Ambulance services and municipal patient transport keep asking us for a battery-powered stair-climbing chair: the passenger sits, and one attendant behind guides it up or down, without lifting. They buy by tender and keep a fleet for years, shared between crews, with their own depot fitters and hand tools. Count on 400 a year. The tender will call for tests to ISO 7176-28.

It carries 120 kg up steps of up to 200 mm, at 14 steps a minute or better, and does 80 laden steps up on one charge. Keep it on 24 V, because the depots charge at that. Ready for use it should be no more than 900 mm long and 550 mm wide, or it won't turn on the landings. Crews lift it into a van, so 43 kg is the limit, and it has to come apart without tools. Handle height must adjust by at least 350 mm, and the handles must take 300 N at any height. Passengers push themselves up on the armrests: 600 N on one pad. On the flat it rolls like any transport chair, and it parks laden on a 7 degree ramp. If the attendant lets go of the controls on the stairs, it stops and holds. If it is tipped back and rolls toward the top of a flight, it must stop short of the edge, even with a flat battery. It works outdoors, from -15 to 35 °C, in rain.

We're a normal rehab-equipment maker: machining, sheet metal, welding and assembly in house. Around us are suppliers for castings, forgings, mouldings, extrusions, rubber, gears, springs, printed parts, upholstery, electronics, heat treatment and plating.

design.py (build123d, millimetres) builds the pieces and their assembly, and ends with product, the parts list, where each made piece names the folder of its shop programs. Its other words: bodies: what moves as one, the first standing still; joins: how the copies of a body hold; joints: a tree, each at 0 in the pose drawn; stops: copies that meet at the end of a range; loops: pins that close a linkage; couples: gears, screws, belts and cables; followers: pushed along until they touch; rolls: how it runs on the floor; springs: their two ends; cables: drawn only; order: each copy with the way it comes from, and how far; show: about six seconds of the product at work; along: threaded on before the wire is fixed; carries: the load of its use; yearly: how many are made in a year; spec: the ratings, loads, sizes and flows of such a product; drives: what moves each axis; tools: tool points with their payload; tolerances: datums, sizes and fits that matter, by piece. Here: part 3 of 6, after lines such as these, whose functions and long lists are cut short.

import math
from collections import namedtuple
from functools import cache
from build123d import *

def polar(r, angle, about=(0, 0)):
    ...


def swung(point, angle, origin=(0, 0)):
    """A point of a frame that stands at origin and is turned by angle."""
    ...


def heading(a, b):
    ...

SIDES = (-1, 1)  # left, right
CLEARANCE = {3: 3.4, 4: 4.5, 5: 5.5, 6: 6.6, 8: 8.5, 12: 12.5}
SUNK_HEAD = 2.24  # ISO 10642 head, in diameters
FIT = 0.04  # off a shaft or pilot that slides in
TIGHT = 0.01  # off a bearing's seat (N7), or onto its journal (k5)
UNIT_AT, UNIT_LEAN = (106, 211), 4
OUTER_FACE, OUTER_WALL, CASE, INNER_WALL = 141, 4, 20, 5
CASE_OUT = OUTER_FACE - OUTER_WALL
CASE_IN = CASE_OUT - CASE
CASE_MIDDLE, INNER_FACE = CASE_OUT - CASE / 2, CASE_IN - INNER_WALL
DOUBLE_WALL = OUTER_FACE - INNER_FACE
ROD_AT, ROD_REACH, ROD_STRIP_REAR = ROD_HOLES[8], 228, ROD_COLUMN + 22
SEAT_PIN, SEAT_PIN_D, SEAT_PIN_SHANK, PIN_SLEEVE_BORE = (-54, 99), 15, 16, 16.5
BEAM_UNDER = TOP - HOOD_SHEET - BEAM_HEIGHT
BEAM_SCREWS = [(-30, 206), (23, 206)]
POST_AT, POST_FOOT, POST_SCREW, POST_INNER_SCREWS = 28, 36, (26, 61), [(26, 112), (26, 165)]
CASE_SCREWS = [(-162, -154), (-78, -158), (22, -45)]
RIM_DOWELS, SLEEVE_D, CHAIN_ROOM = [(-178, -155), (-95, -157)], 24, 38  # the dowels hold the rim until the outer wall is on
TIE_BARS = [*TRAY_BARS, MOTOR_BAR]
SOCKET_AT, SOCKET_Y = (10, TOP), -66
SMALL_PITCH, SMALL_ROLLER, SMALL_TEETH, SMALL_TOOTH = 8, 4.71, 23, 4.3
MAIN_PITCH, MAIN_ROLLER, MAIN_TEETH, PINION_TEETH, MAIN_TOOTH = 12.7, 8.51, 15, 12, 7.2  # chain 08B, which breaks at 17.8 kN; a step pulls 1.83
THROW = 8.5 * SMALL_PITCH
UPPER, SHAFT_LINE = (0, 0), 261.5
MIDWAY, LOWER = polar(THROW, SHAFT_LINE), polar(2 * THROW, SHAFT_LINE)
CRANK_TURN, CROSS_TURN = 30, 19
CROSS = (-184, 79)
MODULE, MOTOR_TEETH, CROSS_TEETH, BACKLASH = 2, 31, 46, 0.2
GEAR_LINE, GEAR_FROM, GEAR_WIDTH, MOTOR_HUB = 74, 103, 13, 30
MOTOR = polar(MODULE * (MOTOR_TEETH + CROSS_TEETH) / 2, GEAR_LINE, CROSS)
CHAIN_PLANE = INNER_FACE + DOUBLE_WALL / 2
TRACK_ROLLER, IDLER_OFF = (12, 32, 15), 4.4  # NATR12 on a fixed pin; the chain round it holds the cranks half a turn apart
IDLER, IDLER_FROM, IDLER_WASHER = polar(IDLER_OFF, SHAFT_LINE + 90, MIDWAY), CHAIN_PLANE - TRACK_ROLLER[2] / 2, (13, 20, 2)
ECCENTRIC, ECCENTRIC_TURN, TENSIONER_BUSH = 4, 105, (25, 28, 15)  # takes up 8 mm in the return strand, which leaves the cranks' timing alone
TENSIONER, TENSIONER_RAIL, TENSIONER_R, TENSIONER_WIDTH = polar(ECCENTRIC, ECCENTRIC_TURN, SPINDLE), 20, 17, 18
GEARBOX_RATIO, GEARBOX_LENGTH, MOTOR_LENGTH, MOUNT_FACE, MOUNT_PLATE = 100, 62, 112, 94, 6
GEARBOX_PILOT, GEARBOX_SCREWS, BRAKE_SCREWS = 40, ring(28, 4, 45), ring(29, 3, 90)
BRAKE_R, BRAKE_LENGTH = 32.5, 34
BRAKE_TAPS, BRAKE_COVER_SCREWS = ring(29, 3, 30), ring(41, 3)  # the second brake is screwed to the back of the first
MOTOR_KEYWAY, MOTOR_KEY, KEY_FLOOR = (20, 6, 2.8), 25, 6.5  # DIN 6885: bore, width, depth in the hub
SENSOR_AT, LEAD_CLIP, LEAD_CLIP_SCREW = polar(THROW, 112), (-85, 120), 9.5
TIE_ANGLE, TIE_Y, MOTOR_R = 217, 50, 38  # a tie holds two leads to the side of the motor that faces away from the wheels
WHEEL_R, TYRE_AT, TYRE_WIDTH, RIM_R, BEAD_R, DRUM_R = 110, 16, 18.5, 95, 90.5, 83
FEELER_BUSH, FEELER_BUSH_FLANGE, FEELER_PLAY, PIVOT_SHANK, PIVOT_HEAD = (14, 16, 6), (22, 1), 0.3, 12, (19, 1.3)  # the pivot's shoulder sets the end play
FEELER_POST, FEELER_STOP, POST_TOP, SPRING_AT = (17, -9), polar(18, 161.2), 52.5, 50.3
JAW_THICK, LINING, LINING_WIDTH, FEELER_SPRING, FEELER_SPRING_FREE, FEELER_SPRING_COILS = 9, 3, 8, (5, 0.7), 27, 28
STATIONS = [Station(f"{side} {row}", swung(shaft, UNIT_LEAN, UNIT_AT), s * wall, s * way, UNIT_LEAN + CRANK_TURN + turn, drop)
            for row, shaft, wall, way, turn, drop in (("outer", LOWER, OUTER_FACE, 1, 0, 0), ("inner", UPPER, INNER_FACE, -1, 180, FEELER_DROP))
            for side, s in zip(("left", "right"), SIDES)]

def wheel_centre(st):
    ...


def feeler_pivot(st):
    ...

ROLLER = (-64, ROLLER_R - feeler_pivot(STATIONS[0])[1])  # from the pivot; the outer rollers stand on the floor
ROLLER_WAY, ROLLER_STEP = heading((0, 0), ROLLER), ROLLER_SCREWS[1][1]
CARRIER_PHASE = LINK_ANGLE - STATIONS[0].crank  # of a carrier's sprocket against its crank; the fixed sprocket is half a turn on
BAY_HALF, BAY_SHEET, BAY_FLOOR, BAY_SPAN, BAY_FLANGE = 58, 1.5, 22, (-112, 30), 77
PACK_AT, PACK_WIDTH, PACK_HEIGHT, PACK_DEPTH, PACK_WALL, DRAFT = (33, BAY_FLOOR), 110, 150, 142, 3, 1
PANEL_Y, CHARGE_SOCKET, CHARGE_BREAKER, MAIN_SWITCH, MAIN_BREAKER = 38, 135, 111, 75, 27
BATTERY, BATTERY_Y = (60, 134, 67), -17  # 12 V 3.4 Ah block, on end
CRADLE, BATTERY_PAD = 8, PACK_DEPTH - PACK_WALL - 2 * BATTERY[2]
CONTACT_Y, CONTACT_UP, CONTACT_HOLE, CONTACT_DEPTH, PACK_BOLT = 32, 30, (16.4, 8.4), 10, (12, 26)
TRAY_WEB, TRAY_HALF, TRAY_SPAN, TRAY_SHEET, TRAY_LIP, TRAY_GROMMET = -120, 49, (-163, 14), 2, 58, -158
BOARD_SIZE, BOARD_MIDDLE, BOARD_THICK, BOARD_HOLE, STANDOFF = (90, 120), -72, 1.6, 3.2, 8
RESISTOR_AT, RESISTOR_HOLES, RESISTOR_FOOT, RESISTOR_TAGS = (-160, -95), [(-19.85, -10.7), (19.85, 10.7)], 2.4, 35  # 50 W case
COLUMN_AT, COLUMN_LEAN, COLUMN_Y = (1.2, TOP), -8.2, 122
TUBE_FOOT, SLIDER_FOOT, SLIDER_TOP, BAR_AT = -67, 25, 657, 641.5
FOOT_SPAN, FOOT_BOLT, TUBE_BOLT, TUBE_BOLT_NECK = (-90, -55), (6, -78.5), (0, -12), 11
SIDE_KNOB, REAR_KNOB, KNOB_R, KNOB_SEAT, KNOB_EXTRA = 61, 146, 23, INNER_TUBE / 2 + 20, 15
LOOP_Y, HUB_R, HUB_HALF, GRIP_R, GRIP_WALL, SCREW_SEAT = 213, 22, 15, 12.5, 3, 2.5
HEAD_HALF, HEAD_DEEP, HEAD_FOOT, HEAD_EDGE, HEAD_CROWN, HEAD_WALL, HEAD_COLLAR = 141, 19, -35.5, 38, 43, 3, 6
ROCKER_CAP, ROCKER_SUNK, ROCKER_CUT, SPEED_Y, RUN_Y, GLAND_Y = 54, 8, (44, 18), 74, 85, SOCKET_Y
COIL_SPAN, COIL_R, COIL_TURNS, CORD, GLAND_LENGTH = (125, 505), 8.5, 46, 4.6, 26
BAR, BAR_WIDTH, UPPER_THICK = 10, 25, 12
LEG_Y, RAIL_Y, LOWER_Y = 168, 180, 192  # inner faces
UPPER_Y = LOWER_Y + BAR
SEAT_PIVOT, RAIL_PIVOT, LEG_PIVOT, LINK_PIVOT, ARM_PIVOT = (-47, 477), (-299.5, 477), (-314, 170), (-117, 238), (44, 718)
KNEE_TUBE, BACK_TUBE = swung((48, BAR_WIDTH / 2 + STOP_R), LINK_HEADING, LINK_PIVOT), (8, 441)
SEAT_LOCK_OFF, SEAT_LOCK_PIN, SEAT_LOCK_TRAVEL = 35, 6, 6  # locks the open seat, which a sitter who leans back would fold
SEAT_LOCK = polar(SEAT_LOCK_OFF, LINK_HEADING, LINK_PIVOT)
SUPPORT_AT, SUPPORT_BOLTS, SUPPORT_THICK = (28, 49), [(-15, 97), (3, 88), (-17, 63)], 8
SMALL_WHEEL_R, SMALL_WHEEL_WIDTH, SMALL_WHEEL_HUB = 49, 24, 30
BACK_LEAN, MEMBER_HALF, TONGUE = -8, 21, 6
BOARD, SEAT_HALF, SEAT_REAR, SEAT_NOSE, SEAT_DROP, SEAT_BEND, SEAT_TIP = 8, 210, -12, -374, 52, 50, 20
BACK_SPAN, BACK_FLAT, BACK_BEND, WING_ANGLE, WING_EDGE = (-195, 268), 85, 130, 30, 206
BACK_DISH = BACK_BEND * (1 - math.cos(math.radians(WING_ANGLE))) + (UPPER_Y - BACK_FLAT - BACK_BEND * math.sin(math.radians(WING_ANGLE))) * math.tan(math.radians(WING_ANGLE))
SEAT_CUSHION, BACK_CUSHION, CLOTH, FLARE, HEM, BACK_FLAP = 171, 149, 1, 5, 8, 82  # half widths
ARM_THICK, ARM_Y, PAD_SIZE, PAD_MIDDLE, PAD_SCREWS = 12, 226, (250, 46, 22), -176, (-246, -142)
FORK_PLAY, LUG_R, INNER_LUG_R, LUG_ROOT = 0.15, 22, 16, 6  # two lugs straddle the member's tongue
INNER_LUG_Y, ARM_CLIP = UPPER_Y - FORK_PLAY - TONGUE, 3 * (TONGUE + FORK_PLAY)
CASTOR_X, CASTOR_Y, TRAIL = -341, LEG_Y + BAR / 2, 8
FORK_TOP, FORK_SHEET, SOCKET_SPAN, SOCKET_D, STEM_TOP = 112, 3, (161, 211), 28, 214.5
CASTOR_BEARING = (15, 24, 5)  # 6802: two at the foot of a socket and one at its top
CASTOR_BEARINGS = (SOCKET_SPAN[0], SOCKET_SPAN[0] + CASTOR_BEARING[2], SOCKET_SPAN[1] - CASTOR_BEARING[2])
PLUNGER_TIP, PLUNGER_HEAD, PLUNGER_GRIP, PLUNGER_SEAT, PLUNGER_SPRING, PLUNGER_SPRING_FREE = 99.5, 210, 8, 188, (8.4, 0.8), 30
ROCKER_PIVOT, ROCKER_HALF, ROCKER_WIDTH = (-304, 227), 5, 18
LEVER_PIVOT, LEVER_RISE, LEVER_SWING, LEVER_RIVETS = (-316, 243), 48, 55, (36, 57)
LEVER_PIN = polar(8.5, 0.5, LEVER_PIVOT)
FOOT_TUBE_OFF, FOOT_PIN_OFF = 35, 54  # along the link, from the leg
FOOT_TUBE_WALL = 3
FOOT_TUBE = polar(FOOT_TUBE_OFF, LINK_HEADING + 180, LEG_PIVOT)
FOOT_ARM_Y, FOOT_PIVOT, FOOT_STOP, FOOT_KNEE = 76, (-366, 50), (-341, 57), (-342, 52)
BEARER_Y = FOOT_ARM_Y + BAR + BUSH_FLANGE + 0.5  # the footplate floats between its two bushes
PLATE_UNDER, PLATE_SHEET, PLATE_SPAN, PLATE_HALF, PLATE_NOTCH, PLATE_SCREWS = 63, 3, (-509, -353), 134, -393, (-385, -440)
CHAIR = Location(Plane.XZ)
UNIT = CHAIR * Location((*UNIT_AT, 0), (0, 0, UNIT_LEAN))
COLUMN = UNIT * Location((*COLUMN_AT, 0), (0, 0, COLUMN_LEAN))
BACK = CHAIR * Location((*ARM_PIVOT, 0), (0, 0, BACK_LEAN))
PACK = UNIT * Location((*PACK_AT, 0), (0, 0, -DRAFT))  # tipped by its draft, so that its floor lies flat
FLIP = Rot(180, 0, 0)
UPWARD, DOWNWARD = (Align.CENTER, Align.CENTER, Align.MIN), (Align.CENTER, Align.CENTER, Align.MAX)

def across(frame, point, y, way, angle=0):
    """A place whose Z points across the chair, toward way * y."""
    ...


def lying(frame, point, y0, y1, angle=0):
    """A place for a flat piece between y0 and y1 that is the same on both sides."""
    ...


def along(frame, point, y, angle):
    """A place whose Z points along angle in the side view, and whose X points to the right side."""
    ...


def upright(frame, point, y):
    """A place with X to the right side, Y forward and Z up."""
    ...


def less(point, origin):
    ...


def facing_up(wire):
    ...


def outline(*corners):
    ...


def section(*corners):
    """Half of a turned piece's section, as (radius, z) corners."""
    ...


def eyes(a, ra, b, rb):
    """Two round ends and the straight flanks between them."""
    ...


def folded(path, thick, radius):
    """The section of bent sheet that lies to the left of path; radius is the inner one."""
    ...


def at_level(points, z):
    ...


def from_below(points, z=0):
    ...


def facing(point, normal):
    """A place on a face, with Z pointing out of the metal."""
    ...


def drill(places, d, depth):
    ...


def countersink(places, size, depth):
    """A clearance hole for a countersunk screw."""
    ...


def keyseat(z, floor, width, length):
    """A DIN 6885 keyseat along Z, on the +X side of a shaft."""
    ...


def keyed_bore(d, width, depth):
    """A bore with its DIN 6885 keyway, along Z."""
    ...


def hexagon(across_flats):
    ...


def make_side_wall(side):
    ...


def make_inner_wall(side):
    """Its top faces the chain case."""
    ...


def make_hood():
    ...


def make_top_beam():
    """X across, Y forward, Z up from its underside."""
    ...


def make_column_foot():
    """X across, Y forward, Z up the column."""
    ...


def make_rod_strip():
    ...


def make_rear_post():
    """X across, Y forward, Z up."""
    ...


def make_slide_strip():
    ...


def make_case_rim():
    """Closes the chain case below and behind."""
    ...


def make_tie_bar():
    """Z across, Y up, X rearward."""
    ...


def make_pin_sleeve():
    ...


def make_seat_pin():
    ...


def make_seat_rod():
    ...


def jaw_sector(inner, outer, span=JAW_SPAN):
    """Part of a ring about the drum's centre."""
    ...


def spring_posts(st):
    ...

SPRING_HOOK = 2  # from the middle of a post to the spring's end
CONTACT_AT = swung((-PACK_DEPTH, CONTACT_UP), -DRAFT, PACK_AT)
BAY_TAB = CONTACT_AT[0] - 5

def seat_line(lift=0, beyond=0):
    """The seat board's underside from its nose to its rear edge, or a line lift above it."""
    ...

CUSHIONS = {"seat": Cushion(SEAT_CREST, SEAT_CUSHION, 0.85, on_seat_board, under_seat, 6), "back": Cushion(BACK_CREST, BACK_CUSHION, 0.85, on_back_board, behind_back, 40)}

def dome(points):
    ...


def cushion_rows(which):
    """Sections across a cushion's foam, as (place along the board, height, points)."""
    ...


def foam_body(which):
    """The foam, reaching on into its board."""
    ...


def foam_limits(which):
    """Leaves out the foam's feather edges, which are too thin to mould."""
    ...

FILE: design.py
@cache
def make_foam(which):
    with BuildPart() as foam:
        add(foam_body(which))
        add(foam_limits(which), mode=Mode.INTERSECT)
        add(CUSHIONS[which].board(), mode=Mode.SUBTRACT)
    return foam.part


@cache
def make_cover(which):
    """Cloth stretched over the foam, with a hem that lies on the board."""
    on, half, rows, sections = CUSHIONS[which].on, CUSHIONS[which].half, cushion_rows(which), []
    trimmed = lambda point, normal: point + (Vector(0, CLOTH / normal.Y, 0) if normal.Y > -normal.X else Vector(CLOTH / normal.X, 0, 0))  # edges are cut plumb, the nose level
    for n, (run, _, points) in enumerate(rows):
        inside, onward, hems = dome(points), on(run + 0.001, 0, 0) - on(run, 0, 0), []
        square_to = lambda slope, point: slope.cross(inside.tangent_at(point)).normalized()
        if 0 < n < len(rows) - 1:
            outer = [p + square_to(b - a, p) * CLOTH for p, a, b in zip(points, rows[n - 1][2], rows[n + 1][2])]
        else:
            outer = [trimmed(p, square_to(onward, p)) for p in points]
        for s, k in ((1, 0), (-1, -1)):
            edge = on(run, s * (half + HEM), 0)
            hems.append(Wire.make_polygon([outer[k], trimmed(edge, ((edge - points[k]) * s).cross(onward).normalized()), edge, points[k]], close=False).edges())
        sections.append(Wire([dome(outer), *hems[1], inside, *hems[0]]))
    with BuildPart() as cover:
        add(Solid.make_loft(sections))
    return cover.part


@cache
def make_cover_flap(half):
    """Wraps a board's edge: X away from the edge, Y out of the board's padded face."""
    with BuildPart() as flap:
        extrude(folded([(-19, -BOARD - CLOTH), (2 + CLOTH, -BOARD - CLOTH), (2 + CLOTH, CLOTH), (-4, CLOTH)], CLOTH, 2), amount=half, both=True)
    return flap.part


def arm_outline():
    middle, inner = ARM_Y - UPPER_Y, INNER_LUG_Y - UPPER_Y
    return outline((LUG_R, inner), (LUG_R, middle, 3), (-LUG_R, middle + 20, 20), (-110, middle + 20, 200), (-256, middle + 14, 3), (-256, middle - 14, 3), (-110, middle - 22, 200), (-34, middle - 22, 10), (-LUG_R - 3, inner, 3))


@cache
def make_arm_bar(side):
    """Bar and both lugs are one piece. X rearward from the pivot, Y across from the upper member's inner face, Z up from the bar's underside."""
    inner, outer, foot = INNER_LUG_Y - UPPER_Y, TONGUE + FORK_PLAY, -MEMBER_HALF - INNER_LUG_R
    with BuildPart() as bar:
        with BuildSketch(Plane.XZ.offset(-inner)):
            add(outline((-LUG_R, 1), (-LUG_R, 0), (-INNER_LUG_R, 0, LUG_ROOT), (-INNER_LUG_R, foot, INNER_LUG_R), (INNER_LUG_R, foot, INNER_LUG_R), (INNER_LUG_R, 0, LUG_ROOT), (LUG_R, 0), (LUG_R, 1)))
        extrude(amount=-TONGUE)
        with BuildSketch(Plane.XZ.offset(-outer)):
            add(outline((-LUG_R, 0), (-LUG_R, -MEMBER_HALF - LUG_R, LUG_R), (LUG_R, -MEMBER_HALF - LUG_R, LUG_R), (LUG_R, 0)))
        extrude(amount=-TONGUE)
        extrude(arm_outline(), amount=ARM_THICK)
        drill([facing((0, inner, -MEMBER_HALF), (0, -1, 0))], 8, ARM_CLIP)
        drill(at_level([(x, ARM_Y - UPPER_Y) for x in PAD_SCREWS], ARM_THICK), CLEARANCE[5], ARM_THICK)
        if side < 0:
            mirror(about=Plane.XZ, mode=Mode.REPLACE)
    return bar.part


@cache
def make_arm_pivot():
    r = 4 - FIT / 2
    with BuildPart() as pin:  # groove for an E-clip DIN 6799 6
        revolve(section((0, -1.5), (4.5, -1.5), (5, -1), (5, 0), (r, 0), (r, ARM_CLIP), (3, ARM_CLIP), (3, ARM_CLIP + 0.8), (r, ARM_CLIP + 0.8), (r, ARM_CLIP + 1.7), (r - 0.4, ARM_CLIP + 2.1), (0, ARM_CLIP + 2.1)), Axis.Z)
    return pin.part


PAD_INSERT = (220, 22, 4)


def pad_body():
    """Its top falls away at the nose."""
    end, high = PAD_SIZE[0] / 2 + 1, PAD_SIZE[2]
    with BuildPart() as body:
        with BuildSketch():
            RectangleRounded(*PAD_SIZE[:2], 12)
        extrude(amount=high + 1, taper=6)
        extrude(Plane.XZ * outline((-end, 0), (end, 0), (end, high), (17 - end, high, 50), (-end, high - 8)), amount=PAD_SIZE[1], both=True, mode=Mode.INTERSECT)
        fillet([edge for edge in body.edges() if edge.bounding_box().min.Z > 1 and not (edge.geom_type == GeomType.LINE and abs(edge.center().Y) < 1 and -end + 5 < edge.center().X < 0)], 6)
    return body.part


@cache
def make_arm_pad():
    with BuildPart() as pad:
        add(pad_body())
        with BuildSketch():
            RectangleRounded(*PAD_INSERT[:2], 4)
        extrude(amount=PAD_INSERT[2], mode=Mode.SUBTRACT)
    return pad.part


@cache
def make_pad_insert():
    with BuildPart() as insert:
        with BuildSketch():
            RectangleRounded(PAD_INSERT[0] - 0.4, PAD_INSERT[1] - 0.4, 4)
        extrude(amount=PAD_INSERT[2])
        drill(at_level([(x - PAD_MIDDLE, 0) for x in PAD_SCREWS], PAD_INSERT[2]), 5, PAD_INSERT[2])
    return insert.part


# ---------------------------------------------------------------- castors and footrest

@cache
def make_castor_socket():
    r, seat, length = SOCKET_D / 2, (CASTOR_BEARING[1] - TIGHT) / 2, SOCKET_SPAN[1] - SOCKET_SPAN[0]
    low, high = 2 * CASTOR_BEARING[2], length - CASTOR_BEARING[2]
    with BuildPart() as socket:
        revolve(section((seat, 0), (r - 0.6, 0), (r, 0.6), (r, length - 0.6), (r - 0.6, length), (seat, length), (seat, high), (seat - 1, high), (seat - 1, low), (seat, low)), Axis.Z)
    return socket.part


@cache
def make_castor_spacer():
    """Stands between the inner rings of the lower and the upper bearings."""
    with BuildPart() as spacer:
        Cylinder(9, CASTOR_BEARINGS[2] - CASTOR_BEARINGS[1] - CASTOR_BEARING[2], align=UPWARD)
        Hole(CASTOR_BEARING[0] / 2 + 0.1)
    return spacer.part

@cache
def make_castor_stem():
    """Z counts from the floor."""
    r, under, neck, clip = (CASTOR_BEARING[0] - TIGHT) / 2, FORK_TOP - FORK_SHEET, SOCKET_SPAN[0] - 1, SOCKET_SPAN[1] + 0.1
    with BuildPart() as stem:  # groove for a circlip DIN 471 15
        revolve(section((0, under), (7.9, under), (7.9, FORK_TOP), (11, FORK_TOP), (11, neck - 0.6), (10.4, neck), (8.9, neck), (8.9, SOCKET_SPAN[0]), (r, SOCKET_SPAN[0]),
                        (r, clip), (7.15, clip), (7.15, clip + 1.1), (r, clip + 1.1), (r, STEM_TOP - 0.4), (r - 0.4, STEM_TOP), (0, STEM_TOP)), Axis.Z)
        drill([Pos(0, 0, STEM_TOP)], 9, STEM_TOP - PLUNGER_SEAT)
        drill([Pos(0, 0, STEM_TOP)], 6.2, STEM_TOP)
    return stem.part


@cache
def make_castor_fork():
    """X across, Y up from the floor, Z rearward from the stem."""
    half, foot = SMALL_WHEEL_HUB / 2 + FORK_SHEET, SMALL_WHEEL_R - 11
    with BuildPart() as fork:
        extrude(folded([(half, foot), (half, FORK_TOP), (-half, FORK_TOP), (-half, foot)], FORK_SHEET, FORK_SHEET), amount=30, both=True)
        lean = TRAIL + 1.5
        extrude(Plane.ZY * outline((12, FORK_TOP), (12, FORK_TOP - 8), (12 - lean, foot, 2), (-12 - lean, foot, 2), (-12, FORK_TOP - 8), (-12, FORK_TOP)), amount=half, both=True, mode=Mode.INTERSECT)
        drill([facing((0, FORK_TOP, 0), (0, 1, 0))], 16, FORK_SHEET)
        drill([facing((half, SMALL_WHEEL_R, -TRAIL), (1, 0, 0))], CLEARANCE[8], 2 * half)
    return fork.part


ROCKER_UNDER = ROCKER_PIVOT[1] - ROCKER_HALF


@cache
def make_brake_plunger():
    top, tight = PLUNGER_HEAD + PLUNGER_GRIP, (5 + 0.025) / 2
    with BuildPart() as plunger:
        revolve(section((0, PLUNGER_TIP), (2.5, PLUNGER_TIP), (3, PLUNGER_TIP + 0.5), (3, PLUNGER_HEAD), (tight, PLUNGER_HEAD), (tight, top - 0.5), (tight - 0.5, top), (0, top)), Axis.Z)
    return plunger.part


@cache
def make_plunger_head():
    with BuildPart() as head:
        revolve(section((0, PLUNGER_HEAD), (4.25, PLUNGER_HEAD), (4.25, ROCKER_UNDER - 1), (2, ROCKER_UNDER), (0, ROCKER_UNDER)), Axis.Z)
        drill(from_below([(0, 0)], PLUNGER_HEAD), 5, PLUNGER_GRIP + 0.5)
        drill(from_below([(0, 0)], PLUNGER_HEAD), 4.7, PLUNGER_GRIP + 1.5)
    return head.part


@cache
def make_brake_rocker():
    """X rearward from its pivot, Y across, Z up."""
    half, slot, nose = ROCKER_WIDTH / 2, BAR / 2 + 0.3, CASTOR_X - ROCKER_PIVOT[0] - 9
    with BuildPart() as rocker:
        extrude(outline((5, half), (nose, half, half), (nose, -half, half), (5, -half), (5, -slot), (-25, -slot, 3.5), (-25, slot, 3.5), (5, slot)), amount=ROCKER_HALF, both=True)
        drill([facing((0, half, 0), (0, 1, 0))], 4, ROCKER_WIDTH)
    return rocker.part


@cache
def make_brake_lever():
    """X along the lever; its eccentric heel bears on the rocker and passes dead centre."""
    start, r = heading(LEVER_PIVOT, LEVER_PIN) - LEVER_RISE, math.dist(LEVER_PIVOT, LEVER_PIN)
    with BuildPart() as lever:
        with BuildSketch():
            heel = polar(3, -35 - LEVER_RISE)
            add(eyes(heel, 9.3, (13, -1), 7.3))
            add(eyes((13, -1), 6, (LEVER_RIVETS[-1], 0), 5))
            SlotArc(Edge.make_three_point_arc(*(polar(r, start + share * LEVER_SWING) for share in (0, 0.5, 1))), 3.05, mode=Mode.SUBTRACT)
        extrude(amount=2)
        drill(at_level([(0, 0), *((x, 0) for x in LEVER_RIVETS)], 2), 4, 2)
    return lever.part


@cache
def make_lever_grip():
    with BuildPart() as grip:
        extrude(eyes((LEVER_RIVETS[0], 0), 4.5, (LEVER_RIVETS[1] + 1, 0), 5.5), amount=BAR + 1)
        drill(at_level([(x, 0) for x in LEVER_RIVETS], BAR + 1), 4, BAR + 1)
    return grip.part


@cache
def make_foot_tube():
    with BuildPart() as tube:
        Cylinder(BAR_WIDTH / 2, 2 * (RAIL_Y - BAR))
        Hole(BAR_WIDTH / 2 - FOOT_TUBE_WALL)
    return tube.part


@cache
def make_foot_tube_end():
    with BuildPart() as end:
        extrude(eyes((0, 0), BAR_WIDTH / 2 + 2, (FOOT_PIN_OFF - FOOT_TUBE_OFF, 0), 7), amount=BAR)
        drill([Pos(0, 0, BAR)], 8, BAR)
        drill([Pos(FOOT_PIN_OFF - FOOT_TUBE_OFF, 0, BAR)], 5, BAR)
    return end.part


@cache
def make_foot_arm():
    here = lambda p: less(p, FOOT_PIVOT)
    with BuildPart() as arm:
        with BuildSketch():
            add(eyes(here(FOOT_TUBE), 13, here(FOOT_KNEE), 14))
            add(eyes(here(FOOT_KNEE), 13.5, (0, 0), 11))
            with Locations(here(FOOT_TUBE)):
                Circle(18)
                Circle(BAR_WIDTH / 2 + 0.1, mode=Mode.SUBTRACT)
        extrude(amount=BAR)
        drill([Pos(0, 0, BAR)], CLEARANCE[8], BAR)
        drill(at_level([here(FOOT_STOP)], BAR), 8, BAR)
    return arm.part


@cache
def make_foot_bearer():
    top, tail = PLATE_UNDER - FOOT_PIVOT[1], FOOT_STOP[1] - 4 - FOOT_PIVOT[1]
    with BuildPart() as bearer:
        extrude(outline((-105, top, 1), (-105, top - 6, 2), (-4, -14, 14), (32, -7, 3), (32, tail, 1), (12, tail, 2), (9, top, 8)), amount=BAR)
        drill([Pos(0, 0, BAR)], 12, BAR)
        drill([facing((x - FOOT_PIVOT[0], top, BAR / 2), (0, 1, 0)) for x in PLATE_SCREWS], 4, 30)
    return bearer.part


@cache
def make_footplate():
    """X across, Y up from its underside, Z rearward."""
    front, rear, side, slot = *PLATE_SPAN, PLATE_HALF + 2 * PLATE_SHEET, FOOT_ARM_Y + BAR
    edge = [(PLATE_HALF, front, 24), (PLATE_HALF, -392, 4), (108, -372, 6), (108, rear, 4), (slot + 2, rear, 1), (slot + 2, PLATE_NOTCH, 1.5), (FOOT_ARM_Y - 2, PLATE_NOTCH, 1.5), (FOOT_ARM_Y - 2, rear, 1)]
    with BuildPart() as plate:
        extrude(Plane.XZ * outline(*edge, *((-x, z, r) for x, z, r in edge[::-1])), amount=-PLATE_SHEET)
        with BuildPart(mode=Mode.PRIVATE) as kerbs:
            extrude(Pos(0, 0, -474) * folded([(-side, 21), (-side, 0), (side, 0), (side, 21)], PLATE_SHEET, PLATE_SHEET), amount=76)
            fillet(kerbs.edges().filter_by(Axis.X).group_by(Axis.Y)[-1], 7)
        add(kerbs.part)
        countersink([facing((s * (BEARER_Y + BAR / 2), PLATE_SHEET, x), (0, 1, 0)) for x in PLATE_SCREWS for s in SIDES], 4, PLATE_SHEET)
    return plate.part


@cache
def make_foot_mat():
    edge = [(114, -494, 10), (114, -414, 8), (62, -382, 8)]
    with BuildPart() as mat:
        extrude(outline(*edge, *((-x, z, r) for x, z, r in edge[::-1])), amount=2)
        drill([Pos(s * (BEARER_Y + BAR / 2), PLATE_SCREWS[1], 2) for s in SIDES], 9, 2)
    return mat.part


# ---------------------------------------------------------------- standard parts and bought units

KEY_SIZE = {3: 2, 4: 2.5, 5: 3, 6: 4, 8: 5}
HEX_SIZE = {8: (13, 5.3), 12: (18, 7.5)}


def shank(d, length, point=0.5):
    return (d / 2, point - length), (d / 2 - point, -length), (0, -length)


@cache
def make_button_screw(d, length):
    r, high = {3: 2.85, 4: 3.8, 5: 4.75, 6: 5.25, 8: 7}[d], 0.55 * d
    with BuildPart() as screw:  # ISO 7380
        revolve(section((0, high), (0.45 * r, high), (r, 0.62 * high, 0.42 * d), (r, 0), (d / 2, 0), *shank(d, length)), Axis.Z)
        extrude(Pos(0, 0, high) * hexagon(KEY_SIZE[d]), amount=-0.35 * d, mode=Mode.SUBTRACT)
    return screw.part


@cache
def make_sunk_screw(d, length):
    r = SUNK_HEAD * d / 2
    with BuildPart() as screw:  # ISO 10642
        revolve(section((0, 0), (r, 0), (d / 2, d / 2 - r), *shank(d, length)), Axis.Z)
        extrude(hexagon(KEY_SIZE[d]), amount=-0.45 * d, mode=Mode.SUBTRACT)
    return screw.part


@cache
def make_cap_screw(d, length):
    with BuildPart() as screw:  # ISO 4762
        revolve(section((0, d), (0.92 * d, d, 0.3), (0.92 * d, 0), (d / 2, 0), *shank(d, length)), Axis.Z)
        extrude(Pos(0, 0, d) * hexagon(0.83 * d), amount=-0.5 * d, mode=Mode.SUBTRACT)
    return screw.part


@cache
def make_hex_bolt(d, length):
    with BuildPart() as bolt:  # ISO 4017
        revolve(section((0, 0), (d / 2, 0), *shank(d, length)), Axis.Z)
        extrude(hexagon(HEX_SIZE[d][0]), amount=HEX_SIZE[d][1])
    return bolt.part


@cache
def make_set_screw(d, length):
    with BuildPart() as screw:  # ISO 4026
        revolve(section((0, 0), (d / 2, 0), *shank(d, length)), Axis.Z)
        extrude(hexagon(d / 2), amount=-3, mode=Mode.SUBTRACT)
    return screw.part


@cache
def make_tapping_screw(length):
    with BuildPart() as screw:
        revolve(section((0, 2.9), (3.3, 2.9, 1.5), (3.3, 0), (1.75, 0), (1.75, 2.8 - length), (0.35, -length), (0, -length)), Axis.Z)
        for turn in (0, 90):
            with Locations((0, 0, 2.9)):
                Box(3.4, 0.8, 2.4, rotation=(0, 0, turn), mode=Mode.SUBTRACT)
    return screw.part


@cache
def make_thumb_screw(d, length, head, collar, point=0.5):
    with BuildPart() as screw:
        revolve(section((0, collar + 3.5), (head / 2, collar + 3.5, 0.6), (head / 2, collar), *([(0.75 * d, collar), (0.75 * d, 0)] if collar else []), (d / 2, 0), *shank(d, length, point)), Axis.Z)
    return screw.part


@cache
def make_nut(d, flats, high, collar=0):
    with BuildPart() as nut:
        extrude(hexagon(flats), amount=high)
        if collar:
            with Locations((0, 0, high)):
                Cone(0.47 * flats, 0.4 * flats, collar, align=UPWARD)
        Hole(d / 2)
    return nut.part


@cache
def make_ring(bore, outside, high):
    """A washer, shim, bush, insert or standoff."""
    with BuildPart() as part:
        Cylinder(outside / 2, high, align=UPWARD)
        Hole(bore / 2)
    return part.part


@cache
def make_disc_spring():
    """Drawn at its free height, down from the face that it sits on. Its friction keeps the seat folded."""
    with BuildPart() as spring:  # DIN 2093 B 22.5
        revolve(section((5.6, 0), (5.6, -0.8), (11.25, -1.45), (11.25, -0.65)), Axis.Z)
    return spring.part


@cache
def make_pin(d, length):
    with BuildPart() as pin:
        Cylinder(d / 2, length, align=UPWARD)
        chamfer(pin.edges().filter_by(GeomType.CIRCLE), 0.1 * d)
    return pin.part


@cache
def make_spring_post(length):
    neck = length - (POST_TOP - SPRING_AT)
    with BuildPart() as post:  # DIN 1469
        revolve(section((0, 0), (1.7, 0), (2, 0.4), (2, neck - 0.6), (1.4, neck - 0.6), (1.4, neck + 0.6), (2, neck + 0.6), (2, length, 0.6), (0, length)), Axis.Z)
    return post.part


@cache
def make_rivet(grip):
    with BuildPart() as rivet:
        revolve(section((0, 2.4), (1.2, 2.4), (3.5, 1.4, 1.5), (3.5, 0), (2, 0), (2, -grip), (3.5, -grip), (3.5, -grip - 1.4, 1.5), (1.2, -grip - 2.4), (0, -grip - 2.4)), Axis.Z)
    return rivet.part


@cache
def make_e_clip():
    with BuildPart() as clip:  # DIN 6799 6
        Cylinder(6, 0.7, align=UPWARD)
        Hole(3)
        Box(12, 5.2, 2, align=(Align.MIN, Align.CENTER, Align.CENTER), mode=Mode.SUBTRACT)
    return clip.part


@cache
def make_circlip(groove_d, thick, lug, width, hole, lug_width, gap):
    inner, off = groove_d / 2, (gap + lug_width) / 2
    with BuildPart() as clip:  # DIN 471
        with BuildSketch() as shape:
            with Locations((0, 0.2 * width)):
                Circle(inner + 0.8 * width)
            with Locations((-off, -0.6 * inner), (off, -0.6 * inner)):
                Rectangle(lug_width, inner + lug, align=(Align.CENTER, Align.MAX))
            Circle(inner + lug, mode=Mode.INTERSECT)
            Circle(inner, mode=Mode.SUBTRACT)
            Rectangle(gap, inner + 2 * lug, align=(Align.CENTER, Align.MAX), mode=Mode.SUBTRACT)
            fillet(shape.vertices(), 0.15 * width)
            down = math.sqrt((inner + lug - hole) ** 2 - off ** 2)
            with Locations((-off, -down), (off, -down)):
                Circle(hole / 2, mode=Mode.SUBTRACT)
        extrude(amount=thick)
    return clip.part


@cache
def make_key(width, length, square=False):
    """DIN 6885 A, or B with square ends: X out of the keyseat's floor, Z along the shaft."""
    with BuildPart() as key:
        with BuildSketch(Plane((0, 0, 0), (0, 0, 1), (1, 0, 0))):
            (Rectangle if square else SlotOverall)(length, width)
        extrude(amount=width)
    return key.part


@cache
def make_bearing_inner(size):
    bore, outside, wide = size
    with BuildPart() as inner:
        Cylinder((bore + 0.32 * (outside - bore)) / 2, wide, align=UPWARD)
        Hole(bore / 2)
    return inner.part


@cache
def make_bearing_outer(size):
    bore, outside, wide = size
    seal, shoulder, r = (bore + 0.32 * (outside - bore)) / 2 + 0.1, (outside - 0.26 * (outside - bore)) / 2, outside / 2
    with BuildPart() as outer:
        revolve(section((seal, 0.5), (shoulder, 0.5), (shoulder, 0), (r - 0.4, 0), (r, 0.4), (r, wide - 0.4), (r - 0.4, wide), (shoulder, wide), (shoulder, wide - 0.5), (seal, wide - 0.5)), Axis.Z)
    return outer.part


@cache
def make_needle_outer(race, outside, wide):
    """A needle bearing's outer ring with its needles."""
    bore, r = race / 2 + 0.02, outside / 2
    with BuildPart() as outer:
        revolve(section((bore, 0.5), (r - 1.4, 0.5), (r - 1.4, 0), (r - 0.3, 0), (r, 0.3), (r, wide - 0.3), (r - 0.3, wide), (r - 1.4, wide), (r - 1.4, wide - 0.5), (bore, wide - 0.5)), Axis.Z)
    return outer.part


@cache
def make_feeler_bush():
    (bore, outside, length), (flange, thick) = FEELER_BUSH, FEELER_BUSH_FLANGE
    with BuildPart() as bush:
        revolve(section((bore / 2, 0), (outside / 2, 0), (outside / 2, length - thick), (flange / 2, length - thick), (flange / 2, length), (bore / 2, length)), Axis.Z)
    return bush.part


@cache
def make_idler_inner():
    bore, _, wide = TRACK_ROLLER
    with BuildPart() as inner:
        revolve(section((bore / 2, 0), (11.5, 0), (11.5, 1.5), (8, 1.5), (8, wide - 1.5), (11.5, wide - 1.5), (11.5, wide), (bore / 2, wide)), Axis.Z)
    return inner.part


@cache
def make_idler_roller():
    r, wide = TRACK_ROLLER[1] / 2, TRACK_ROLLER[2]
    with BuildPart() as roller:
        revolve(section((8.05, 1.6), (11.7, 1.6), (11.7, 0.5), (r, 0.5, 0.6), (r, wide - 0.5, 0.6), (11.7, wide - 0.5), (11.7, wide - 1.6), (8.05, wide - 1.6)), Axis.Z)
    return roller.part


@cache
def make_grommet(size):
    """The panel's face is z = 0."""
    hole, bore, panel, flange = size[0] / 2, size[1] / 2, size[2], size[3] / 2
    lip, edge = size[4], 0.4 * size[4]
    with BuildPart() as grommet:
        revolve(section((bore, lip, edge / 2), (flange, lip, edge), (flange, 0, edge), (hole, 0), (hole, -panel), (flange, -panel, edge), (flange, -panel - lip, edge), (bore, -panel - lip, edge / 2)), Axis.Z)
    return grommet.part


LOCK_THREAD, LOCK_HEX = 11, 5


@cache
def make_seat_lock():
    with BuildPart() as body:  # M10 x 1
        revolve(section((0, 0), (5, 0), *shank(10, LOCK_THREAD)), Axis.Z)
        extrude(hexagon(12), amount=LOCK_HEX)
        Hole(SEAT_LOCK_PIN / 2 + 0.03)
    return body.part


@cache
def make_seat_lock_pin():
    """Its spring lies inside the unit."""
    under = LOCK_HEX + 0.3
    with BuildPart() as pin:
        revolve(section((0, under + 16), (10.5, under + 16, 2), (10.5, under + 9, 2), (7, under + 5, 4), (7, under), (SEAT_LOCK_PIN / 2, under), *shank(SEAT_LOCK_PIN, LOCK_THREAD + SEAT_LOCK_TRAVEL)), Axis.Z)
    return pin.part


@cache
def make_brake_lining():
    with BuildPart() as lining:
        extrude(jaw_sector(DRUM_R - LINING, DRUM_R), amount=LINING_WIDTH)
    return lining.part


@cache
def make_dump_resistor():
    with BuildPart() as resistor:
        Box(49, 14.2, 14.8, align=UPWARD)
        with Locations(*[(x, y / 2) for x, y in RESISTOR_HOLES]):
            Box(9.3, 17.3, RESISTOR_FOOT, align=UPWARD)
        with Locations((0, 0, 8)):
            Cylinder(1.2, 2 * RESISTOR_TAGS, rotation=(0, 90, 0))
        drill(at_level(RESISTOR_HOLES, RESISTOR_FOOT), 3.2, RESISTOR_FOOT)
    return resistor.part


@cache
def make_cable_tie():
    """Drawn shut round the motor and two leads, which lie on +X."""
    with BuildPart() as tie:
        with BuildSketch():
            add(eyes((0, 0), MOTOR_R + 1.3, (MOTOR_R - 4, 0), 9.3))
            with Locations((0, MOTOR_R + 2.8)):
                Rectangle(8, 5.6)
            add(eyes((0, 0), MOTOR_R, (MOTOR_R - 4, 0), 8), mode=Mode.SUBTRACT)
        extrude(amount=2.4, both=True)
    return tie.part


P_CLIP_BAND, P_CLIP_AXIS, P_CLIP_LEGS = 1.2, 2.7, 2.6


@cache
def make_p_clip():
    """The lead runs along Y."""
    r, bend, end = P_CLIP_AXIS - P_CLIP_BAND / 2, 1 + P_CLIP_BAND / 2, LEAD_CLIP_SCREW + 5
    upper = P_CLIP_LEGS - P_CLIP_BAND / 2
    fall = math.degrees(math.asin((P_CLIP_AXIS - upper - bend) / (r + bend)))
    knee = polar(r + bend, fall)[0]
    with BuildPart() as clip:
        with BuildLine(Plane.XZ) as path:
            Line((end, P_CLIP_BAND / 2), (0, P_CLIP_BAND / 2))
            CenterArc((0, P_CLIP_AXIS), r, -90, -270 - fall)
            CenterArc((knee, upper + bend), bend, 180 - fall, 90 + fall)
            Line((knee, upper), (end, upper))
        with BuildSketch(Plane((end, 0, P_CLIP_BAND / 2), (0, 1, 0), (-1, 0, 0))):
            Rectangle(10, P_CLIP_BAND)
        sweep(path=path.line)
        drill([Pos(LEAD_CLIP_SCREW, 0, P_CLIP_LEGS)], 4.4, P_CLIP_LEGS)
        fillet(clip.edges().filter_by(Axis.Z).group_by(Axis.X)[-1], 4)
    return clip.part


def chain_pins(wheels, pitch):
    """Where a chain's pins lie, anticlockwise round wheels (centre, teeth, angle of a gap); an idler is (centre, 0, radius), and bends the chain the other way."""
    radii = [pitch / 2 / math.sin(math.pi / teeth) if teeth else -value for _, teeth, value in wheels]
    centres, count = [w[0] for w in wheels], len(wheels)
    runs = [heading(centres[k], centres[(k + 1) % count]) - math.degrees(math.asin((radii[(k + 1) % count] - radii[k]) / math.dist(centres[k], centres[(k + 1) % count]))) for k in range(count)]
    seats = []
    for k, (centre, teeth, phase) in enumerate(wheels):
        start, step = runs[k - 1] - 90, 360 / (teeth or 360)
        wrap = (runs[k] - runs[k - 1]) % 360 if teeth else -((runs[k - 1] - runs[k]) % 360)
        first = start + (phase - start) % step
        angles = [first + n * step for n in range(int((start + wrap - first) / step) + 1)] if teeth else []
        seats.append(([polar(radii[k], start + wrap * n / 40, centre) for n in range(41) if not teeth or start + wrap * n / 40 < first], [polar(radii[k], a, centre) for a in angles],
                      [polar(radii[k], start + wrap * n / 40, centre) for n in range(41) if teeth and start + wrap * n / 40 > angles[-1]]))
    pins, toothed = [], [k for k in range(count) if wheels[k][1]]
    for k, following in zip(toothed, toothed[1:] + toothed[:1]):
        idler = seats[k + 1][0] if (k + 1) % count != following else []
        way = Wire.make_polygon([seats[k][1][-1], *seats[k][2], *idler, *seats[following][0], seats[following][1][0]], close=False)
        links = round(way.length / pitch)
        pins += seats[k][1] + [tuple(way @ (n / links))[:2] for n in range(1, links)]
    return pins


MAIN_PLATE = 11.8
MAIN_PINS = chain_pins([(CROSS, PINION_TEETH, CROSS_TURN), (LOWER, MAIN_TEETH, CRANK_TURN), (IDLER, 0, (TRACK_ROLLER[1] + MAIN_PLATE) / 2 + FIT), (UPPER, MAIN_TEETH, CRANK_TURN + 180),
                        (TENSIONER, 0, TENSIONER_RAIL + MAIN_ROLLER / 2 + FIT)], MAIN_PITCH)
SMALL_PINS = chain_pins([((0, 0), SMALL_TEETH, CARRIER_PHASE + 180), ((THROW, 0), SMALL_TEETH, CARRIER_PHASE)], SMALL_PITCH)


def link_plate(a, b, r):
    """Two round ends and a waist between them."""
    way, half, hollow = heading(a, b), math.dist(a, b) / 2, 2 * r
    flare = math.degrees(math.acos(half / (r + hollow)))
    waist = [swung((half, s * (math.sqrt((r + hollow) ** 2 - half ** 2) - hollow)), way, a) for s in SIDES]
    p = [polar(r, way + flare, a), polar(r, way - flare, a), polar(-r, way + flare, b), polar(-r, way - flare, b)]
    arcs = (p[0], polar(-r, way, a), p[1]), (p[1], waist[0], p[2]), (p[2], polar(r, way, b), p[3]), (p[3], waist[1], p[0])
    return facing_up(Wire([Edge.make_three_point_arc(*arc) for arc in arcs])).face()


@cache
def make_chain(main):
    pins, roller, plate, inside, inner, outer, over = (MAIN_PINS, MAIN_ROLLER, MAIN_PLATE, 7.75, 11.3, 14.5, 17) if main else (SMALL_PINS, SMALL_ROLLER, 7.7, 4.61, 7.3, 9.6, 10.9)
    links = [link_plate(a, b, plate / 2) for a, b in zip(pins, pins[1:] + pins[:1])]
    with BuildPart() as chain:
        for plates, start, end in ((links[::2], inside, inner), (links[1::2], inner, outer)):
            for s in SIDES:
                extrude(Pos(0, 0, s * start / 2) * Sketch(plates), amount=s * (end - start) / 2)
        with Locations(*pins):
            Cylinder(roller / 2, inside)
            Cylinder(roller / 4, over)
    return chain.part


@cache
def make_gearbox_case():
    """Z points out of its face."""
    with BuildPart() as case:
        revolve(section((12.7, 3), ((GEARBOX_PILOT - FIT) / 2, 3), ((GEARBOX_PILOT - FIT) / 2, 0), (35, 0), (36, -1), (36, -GEARBOX_LENGTH), (4.2, -GEARBOX_LENGTH), (4.2, -20.5), (12.7, -20.5)), Axis.Z)
        drill(at_level(GEARBOX_SCREWS, 0), 5, 12)
    return case.part


MOTOR_GEAR_AT = GEAR_FROM - MOUNT_FACE
OUTPUT_END = MOTOR_GEAR_AT + MOTOR_HUB - 0.3


@cache
def make_gearbox_output():
    r = MOTOR_KEYWAY[0] / 2
    with BuildPart() as shaft:
        revolve(section((0, -20), (12.5, -20), (12.5, MOTOR_GEAR_AT), (r, MOTOR_GEAR_AT), (r, OUTPUT_END - 0.5), (r - 0.5, OUTPUT_END), (0, OUTPUT_END)), Axis.Z)
        keyseat(OUTPUT_END, KEY_FLOOR, MOTOR_KEYWAY[1], 2 * (MOTOR_KEY + 0.2) + MOTOR_KEYWAY[1])
        drill([Pos(0, 0, OUTPUT_END)], 8, 17)
    return shaft.part


ROTOR_R, ROTOR_SPAN = 23, (-GEARBOX_LENGTH - 82, -GEARBOX_LENGTH - 14)
MOTOR_END = -GEARBOX_LENGTH - MOTOR_LENGTH
BRAKE_ENDS = (MOTOR_END, MOTOR_END - BRAKE_LENGTH)  # the faces that the two brakes sit on


@cache
def make_motor_stator():
    with BuildPart() as stator:
        revolve(section((4.05, -GEARBOX_LENGTH), (MOTOR_R, -GEARBOX_LENGTH, 1), (MOTOR_R, MOTOR_END, 2), (4.05, MOTOR_END), (4.05, ROTOR_SPAN[0] - 1), (ROTOR_R + 0.6, ROTOR_SPAN[0] - 1), (ROTOR_R + 0.6, ROTOR_SPAN[1] + 1), (4.05, ROTOR_SPAN[1] + 1)), Axis.Z)
        drill(from_below(BRAKE_SCREWS, MOTOR_END), 3, 9)
    return stator.part


@cache
def make_motor_rotor():
    with BuildPart() as rotor:
        revolve(section((0, -20.2), (4, -20.2), (4, ROTOR_SPAN[1]), (ROTOR_R, ROTOR_SPAN[1]), (ROTOR_R, ROTOR_SPAN[0]), (4, ROTOR_SPAN[0]), (4, BRAKE_ENDS[1] - 12), (0, BRAKE_ENDS[1] - 12)), Axis.Z)
        for z in BRAKE_ENDS:
            keyseat(z - 5, 2.8, 2, 8)
    return rotor.part


@cache
def make_brake_body():
    with BuildPart() as body:
        revolve(section((7.5, 5), (BRAKE_R, 5), (BRAKE_R, BRAKE_LENGTH - 0.6), (BRAKE_R - 0.6, BRAKE_LENGTH), (20, BRAKE_LENGTH), (20, BRAKE_LENGTH - 0.8), (7.5, BRAKE_LENGTH - 0.8)), Axis.Z)
        with Locations(*BRAKE_SCREWS):
            Cylinder(2.75, 5, align=UPWARD)
        drill(at_level(BRAKE_SCREWS, BRAKE_LENGTH), 3.2, BRAKE_LENGTH)
        drill(at_level(BRAKE_TAPS, BRAKE_LENGTH), 3, 9)
    return body.part


@cache
def make_brake_rotor():
    with BuildPart() as rotor:
        revolve(section((0, 0), (25, 0), (25, 5), (7, 5), (7, 10), (0, 10)), Axis.Z)
        keyed_bore(8, 2, 1)
    return rotor.part


@cache
def make_snap_in(bezel, high, hole, panel, length):
    """A round plug, lamp or switch that snaps into a panel whose face is z = 0."""
    r = hole / 2 - 0.1
    with BuildPart() as part:
        revolve(section((0, high), (bezel / 2, high, min(0.6 * high, 2)), (bezel / 2, 0), (r, 0), (r, -panel - 0.1), (r + 0.5, -panel - 0.1), (r - 0.3, -panel - 1.7), *([(r - 0.3, -length), (0, -length)] if length else [(r - 2, -panel - 1.7), (r - 2, 0), (0, 0)])), Axis.Z)
    return part.part


@cache
def make_main_switch():
    with BuildPart() as switch:
        add(make_snap_in(23, 2, 20.2, PACK_WALL, 24))
        extrude(Plane.YZ * outline((-7.5, 1), (7.5, 1), (7.5, 6, 0.8), (0, 3.6), (-7.5, 2.6)), amount=5, both=True)
    return switch.part


@cache
def make_charge_socket():
    with BuildPart() as socket:  # 5.5 x 2.1, M8 x 1
        revolve(section((2.8, 2), (5, 2), (5, 0), (4, 0), (4, -8), (3.25, -8), (3.25, -13), (0, -13), (0, 0.5), (1, 0.5), (1, -7), (2.8, -7)), Axis.Z)
    return socket.part


@cache
def make_head_control(bezel, high, hole, body, length):
    """A control that the two shells hold by a groove; their outside is z = 0."""
    with BuildPart() as part:
        revolve(section((0, high), (bezel / 2, high, 1.2), (bezel / 2, 0), (hole / 2 - 0.1, 0), (hole / 2 - 0.1, -HEAD_WALL - 0.4), (body / 2, -HEAD_WALL - 0.4), (body / 2, -length), (0, -length)), Axis.Z)
    return part.part


@cache
def make_cord_grip():
    with BuildPart() as grip:
        add(make_head_control(21, 4, 12.2, 16, 7))
        Cone(5, 3.2, GLAND_LENGTH, align=UPWARD)
    return grip.part


@cache
def make_direction_rocker():
    """It fills a notch in the head's crown, whose floor is z = 0."""
    (wide, deep), half, top = ROCKER_CUT, ROCKER_CAP / 2, ROCKER_SUNK + 0.5
    with BuildPart() as rocker:
        extrude(Plane.XZ * outline((-half, 0), (half, 0), (half, top + 1, 1), (0, top), (-half, top + 1, 1)), amount=HEAD_DEEP, both=True)
        Box(wide - 0.2, deep - 0.2, 20, align=DOWNWARD)
        with Locations((0, 0, -HEAD_WALL - 0.6)):
            Box(wide + 4, deep + 4, 2, align=DOWNWARD)
    return rocker.part


@cache
def make_handle_socket():
    with BuildPart() as socket:  # M12 x 1
        revolve(section((0, 9.5), (6, 9.5), (6, 2), (7.5, 2), (7.5, 0), (6, 0), (6, -6.5), (3.5, -6.5), (3.5, -10), (0, -10)), Axis.Z)
    return socket.part


PLUG_TOP = 58


@cache
def make_handle_plug():
    with BuildPart() as plug:
        revolve(section((6, 3), (7.3, 3), (7.3, 14, 0.6), (5.5, 14), (5.5, PLUG_TOP - 8), (3.6, PLUG_TOP), (0, PLUG_TOP), (0, 9.5), (6, 9.5)), Axis.Z)
    return plug.part


CORD_SPAN = (swung((SOCKET_AT[0] - COLUMN_AT[0], PLUG_TOP), -COLUMN_LEAN)[1], BAR_AT + HEAD_FOOT - GLAND_LENGTH)


@cache
def make_coiled_cord():
    """Z counts along the column."""
    pitch = (COIL_SPAN[1] - COIL_SPAN[0]) / COIL_TURNS
    turn = Edge.make_helix(pitch, pitch, COIL_R, (0, 0, COIL_SPAN[0]))
    tails = [Edge.make_spline([(COIL_R, 0, start), (2, s * 7, start + s * 11), (0, 1.5 * s, start + s * 28), (0, 0, end)], [(turn % 0) * s, (0, 0, s)]) for s, start, end in zip(SIDES, COIL_SPAN, CORD_SPAN)]
    coil, *ends = (Solid.sweep(Face(Wire.make_circle(CORD / 2, Plane(path @ 0, z_dir=path % 0))), path, is_frenet=path is turn) for path in (turn, *tails))
    with BuildPart() as cord:
        add([*(Pos(0, 0, k * pitch) * coil for k in range(COIL_TURNS)), *ends], clean=False)
    return cord.part


@cache
def make_contact(panel, pins):
    """One half of a two-pole panel connector; the panel's face is z = 0."""
    wide, high, front, rear = CONTACT_HOLE[0] - 0.2, CONTACT_HOLE[1] - 0.2, 2.4, CONTACT_DEPTH
    with BuildPart() as contact:
        Box(wide + 4, high + 4, front, align=UPWARD)
        Box(wide, high, rear, align=DOWNWARD)
        for s in SIDES:
            extrude(Plane.XZ * outline((0, -panel - 0.1), (s * (wide / 2 + 0.5), -panel - 0.1), (s * wide / 2, -panel - 2), (0, -panel - 2)), amount=2, both=True)
        for s in SIDES:  # pointed pins and funnel mouths find each other from 2.8 off
            pole = section((0, 0), (1.5, 0), (1.5, 5), (0.5, 7), (0, 7)) if pins else section((0, 0), (3.4, 0), (1.7, -2.2), (1.7, -7.2), (0, -7.2))
            revolve(Pos(s * 3.6, 0, front) * pole, Axis((s * 3.6, 0, 0), (0, 0, 1)), mode=Mode.ADD if pins else Mode.SUBTRACT)
    return contact.part


BATTERY_TABS = (-52, 52)


@cache
def make_battery():
    """On end: X toward its tabs, Y up, Z rearward."""
    with BuildPart() as battery:
        Box(*BATTERY)
        chamfer(battery.edges().filter_by(Axis.X), 2)
        with Locations(*[(BATTERY[0] / 2, y, 0) for y in BATTERY_TABS]):
            Box(12, 0.8, 4.8)
    return battery.part


@cache
def make_sensor():
    with BuildPart() as sensor:  # M8 x 1
        Cylinder(4, 20, align=DOWNWARD)
    return sensor.part


@cache
def make_small_wheel_core():
    with BuildPart() as core:
        revolve(section((11, -12), (14.5, -12), (14.5, -7), (35, -7), (35, -11), (39, -11), (39, 11), (35, 11), (35, 7), (14.5, 7), (14.5, 12), (11, 12)), Axis.Z)
        with BuildSketch():
            with PolarLocations(0, 5, 20):
                add(outline((17, -5, 2), (29, -17, 3), (35, 0, 28), (29, 17, 3), (17, 5, 2)))
        extrude(amount=7, both=True, mode=Mode.SUBTRACT)
    return core.part


@cache
def make_small_wheel_tyre():
    half = SMALL_WHEEL_WIDTH / 2
    with BuildPart() as tyre:
        revolve(section((39, -half), (SMALL_WHEEL_R, -half, 9), (SMALL_WHEEL_R, half, 9), (39, half)), Axis.Z)
    return tyre.part


@cache
def make_small_wheel_axle():
    """The inner rings of its two 608 bearings with their spacers."""
    half = SMALL_WHEEL_HUB / 2
    with BuildPart() as axle:
        revolve(section((4.05, -half), (7, -half), (7, -11.5), (10.9, -11.5), (10.9, 11.5), (7, 11.5), (7, half), (4.05, half)), Axis.Z)
    return axle.part


# ---------------------------------------------------------------- places

def outside(side, point, y=OUTER_FACE, angle=0):
    return across(UNIT, point, side * y, side, angle)


def inside(side, point, y=INNER_FACE):
    return across(UNIT, point, side * y, -side)


def in_case(side):
    return lying(UNIT, (0, 0), side * CASE_IN, side * CASE_OUT)


def at_wheel(st, point, level=0, angle=0):
    return across(CHAIR, point, st.wall + st.way * level, st.way, angle)


def flat_at_wheel(st, point, level, thick, angle):
    return lying(CHAIR, point, st.wall + st.way * level, st.wall + st.way * (level + thick), angle)


def on_feeler(st, point, level, angle=0):
    return at_wheel(st, swung(point, st.drop, feeler_pivot(st)), level, angle)


def outward(side, point, y, angle=0):
    return across(CHAIR, point, side * y, side, angle)


def inward(side, point, y, angle=0):
    return across(CHAIR, point, side * y, -side, angle)


def flat(side, point, y, thick, angle=0):
    return lying(CHAIR, point, side * y, side * (y + thick), angle)


def up(z):
    return Pos(0, 0, z)


def each(places, points, z):
    return [place * Pos(*p, z) for place in places for p in points]


HOUSINGS = [at_wheel(st, st.shaft, 0, st.crank + CARRIER_PHASE + 180) for st in STATIONS]
CRANKS = [at_wheel(st, st.shaft, 0, st.crank) for st in STATIONS]
WHEELS = [at_wheel(st, wheel_centre(st)) for st in STATIONS]
CARRIERS = [at_wheel(st, wheel_centre(st), 0, st.crank + CARRIER_PHASE) for st in STATIONS]
END_FLANGES = [across(CHAIR, st.shaft, st.wall - st.way * DOUBLE_WALL, -st.way, UNIT_LEAN + 180 * (st.way < 0)) for st in STATIONS]
ROLLERS = [on_feeler(st, ROLLER, 0, st.drop + ROLLER_WAY) for st in STATIONS]
FEELER_SPRINGS = [along(CHAIR, spring_posts(st)[0], st.wall + st.way * SPRING_AT, heading(*spring_posts(st))) * up(SPRING_HOOK) for st in STATIONS]
MOTOR_TURN = GEAR_LINE + 180 + ((GEAR_LINE - CROSS_TURN) * CROSS_TEETH / 360 + 0.5) * 360 / MOTOR_TEETH  # a gap faces a tooth
GEARMOTOR, MOTOR_SHAFT = outside(-1, MOTOR, MOUNT_FACE), outside(-1, MOTOR, MOUNT_FACE, MOTOR_TURN)
BRAKES = [GEARMOTOR * up(z) * Rot(0, 180, 0) * Rot(0, 0, turn) for z, turn in zip(BRAKE_ENDS, (0, 60))]
CROSS_SHAFT = outside(-1, CROSS, 0, CROSS_TURN)
CROSS_ENDS = [outside(s, CROSS, 0, CROSS_TURN) for s in SIDES]
BAY = along(UNIT, (sum(BAY_SPAN) / 2, 0), 0, 0)
PACK_RIM = along(PACK, (0, 0), 0, 0)

BATTERIES = [PACK_RIM * Pos(BATTERY_Y, PACK_HEIGHT / 2, -BATTERY_PAD - share * BATTERY[2]) for share in (0.5, 1.5)]
PANEL = lambda height: PACK_RIM * Pos(PANEL_Y, height, PACK_WALL)
PACK_CONTACT, BAY_CONTACT = PACK_RIM * Pos(CONTACT_Y, CONTACT_UP, -PACK_DEPTH) * FLIP, along(UNIT, (BAY_TAB, CONTACT_AT[1]), CONTACT_Y, 0)
CONTROLLER = along(UNIT, (TRAY_WEB - STANDOFF, BOARD_MIDDLE), 0, 180) * Rot(0, 0, 180)
SOCKET = upright(UNIT, SOCKET_AT, SOCKET_Y)
RESISTOR = across(UNIT, RESISTOR_AT, TRAY_HALF - TRAY_SHEET, -1, 90)
SENSOR, CLIP = inside(1, SENSOR_AT) * up(0.6), outside(1, LEAD_CLIP, CASE_IN, 90)
IDLERS, TENSIONERS = [outside(s, IDLER, IDLER_FROM) for s in SIDES], [outside(s, TENSIONER, CHAIN_PLANE, ECCENTRIC_TURN) for s in SIDES]

KNOBS = [*(across(COLUMN, (0, SIDE_KNOB), s * COLUMN_Y, s) for s in SIDES), *(along(COLUMN, (0, REAR_KNOB), s * COLUMN_Y, 0) for s in SIDES)]
KNOB_EXTRAS = (0, 0, KNOB_EXTRA, KNOB_EXTRA)
KNOB_TURNS = [place * Rot(0, 0, 90 - 180 * (k == 1)) for k, place in enumerate(KNOBS)]
HUB = swung(swung((0, BAR_AT), COLUMN_LEAN, COLUMN_AT), UNIT_LEAN, UNIT_AT)
LEFT_HALVES, RIGHT_HALVES = ([across(CHAIR, HUB, s * LOOP_Y, way) for s in SIDES] for way in SIDES)
CLAMPS = [outward(s, HUB, LOOP_Y + HUB_HALF) for s in SIDES]
HEAD = along(COLUMN, (0, BAR_AT), 0, 0)
ROCKER_SWITCH, RUN_BUTTON, GLAND = HEAD * Pos(0, HEAD_CROWN - ROCKER_SUNK) * Rot(-90, 0, 0), *(HEAD * Pos(y, HEAD_FOOT) * Rot(90, 0, 0) for y in (RUN_Y, GLAND_Y))
COIL = upright(COLUMN, (0, 0), GLAND_Y)

TUBES = (KNEE_TUBE, BACK_TUBE)
PIVOTS = [(SEAT_PIVOT, UPPER_Y), (LINK_PIVOT, LOWER_Y), (RAIL_PIVOT, RAIL_Y), (LEG_PIVOT, RAIL_Y)]  # where, and the face that the bush sits on
BUSHES = [*(inward(s, p, y) for p, y in PIVOTS for s in SIDES), *(outward(s, FOOT_PIVOT, FOOT_ARM_Y + BAR) for s in SIDES)]
LOCK = inward(1, SEAT_LOCK, RAIL_Y)
FOLD_PIVOTS = 2 * len(PIVOTS)
BACK_BOARD, BACK_PAD = upright(BACK, (-MEMBER_HALF, 0), 0), across(BACK, (-MEMBER_HALF, 0), 0, -1, 90)
BACK_FACE = BACK_DISH - BOARD - MEMBER_HALF
SEAT_FLAPS = [across(CHAIR, seat_line(BOARD)[0], 0, 1, 180 + SEAT_DROP), across(CHAIR, seat_line(BOARD)[-1], 0, -1)]
BACK_FLAPS = [across(BACK, (BACK_FACE, BACK_SPAN[0]), 0, 1, 270), across(BACK, (BACK_FACE, BACK_SPAN[1]), 0, -1, 90)]
ARM_UNDER = ARM_PIVOT[1] + MEMBER_HALF
PADS = [Pos(ARM_PIVOT[0] + PAD_MIDDLE, s * ARM_Y, ARM_UNDER + ARM_THICK) for s in SIDES]
CASTORS = [Pos(CASTOR_X, s * CASTOR_Y, 0) for s in SIDES]
SUPPORT_Y = UPPER_Y + SUPPORT_THICK + SMALL_WHEEL_HUB / 2
SMALL_WHEELS = [*(outward(s, SUPPORT_AT, SUPPORT_Y) for s in SIDES), *(outward(s, (CASTOR_X - TRAIL, SMALL_WHEEL_R), CASTOR_Y) for s in SIDES)]
FORK_HALF = SMALL_WHEEL_HUB / 2 + FORK_SHEET
LEVER_HALF = BAR / 2 + 0.5
LEVER_POINTS = [LEVER_PIVOT, *(polar(r, LEVER_RISE, LEVER_PIVOT) for r in LEVER_RIVETS)]
FOOTPLATE = along(CHAIR, (0, PLATE_UNDER), 0, 0)

if __name__ == "__main__":
    assembly = Compound(children=[
        outside(-1, (0, 0), CASE_OUT) * make_side_wall(-1),  # Left wall-1
        outside(1, (0, 0), CASE_OUT) * make_side_wall(1),  # Right wall-1
        outside(-1, (0, 0), INNER_FACE) * make_inner_wall(-1),  # Left inner wall-1
        outside(1, (0, 0), INNER_FACE) * make_inner_wall(1),  # Right inner wall-1
        UNIT * make_hood(),  # Hood-1
        upright(UNIT, (0, BEAM_UNDER), 0) * make_top_beam(),  # Top beam-1
        *[upright(COLUMN, (0, FOOT_SPAN[0]), s * COLUMN_Y) * make_column_foot() for s in SIDES],  # Column foot
        *[in_case(s) * make_rod_strip() for s in SIDES],  # Rod strip
        *[upright(UNIT, (POST_AT, POST_FOOT), s * CASE_MIDDLE) * make_rear_post() for s in SIDES],  # Rear post
        *[along(UNIT, (POST_AT + CASE / 2, 0), s * CASE_MIDDLE, 0) * make_slide_strip() for s in SIDES],  # Slide strip
        *[in_case(s) * make_case_rim() for s in SIDES],  # Case rim
        *[outside(s, p, INNER_FACE) * make_pin(4, 12) for s in SIDES for p in RIM_DOWELS],  # Rim dowel
        *[UNIT * Pos(*p) * make_tie_bar() for p in TIE_BARS],  # Tie bar
        *[outside(s, SEAT_PIN, CASE_IN) * make_pin_sleeve() for s in SIDES],  # Pin sleeve
        *[outside(s, SEAT_PIN) * make_seat_pin() for s in SIDES],  # Seat pin
        UNIT * Pos(*ROD_AT) * make_seat_rod(),  # Seat rod-1
        *[outside(s, p) * make_sunk_screw(4, 16) for s in SIDES for p in (*BEAM_SCREWS, POST_SCREW)],  # Wall screw
        *[outside(s, p) * make_sunk_screw(4, 30) for s in SIDES for p in CASE_SCREWS],  # Case screw
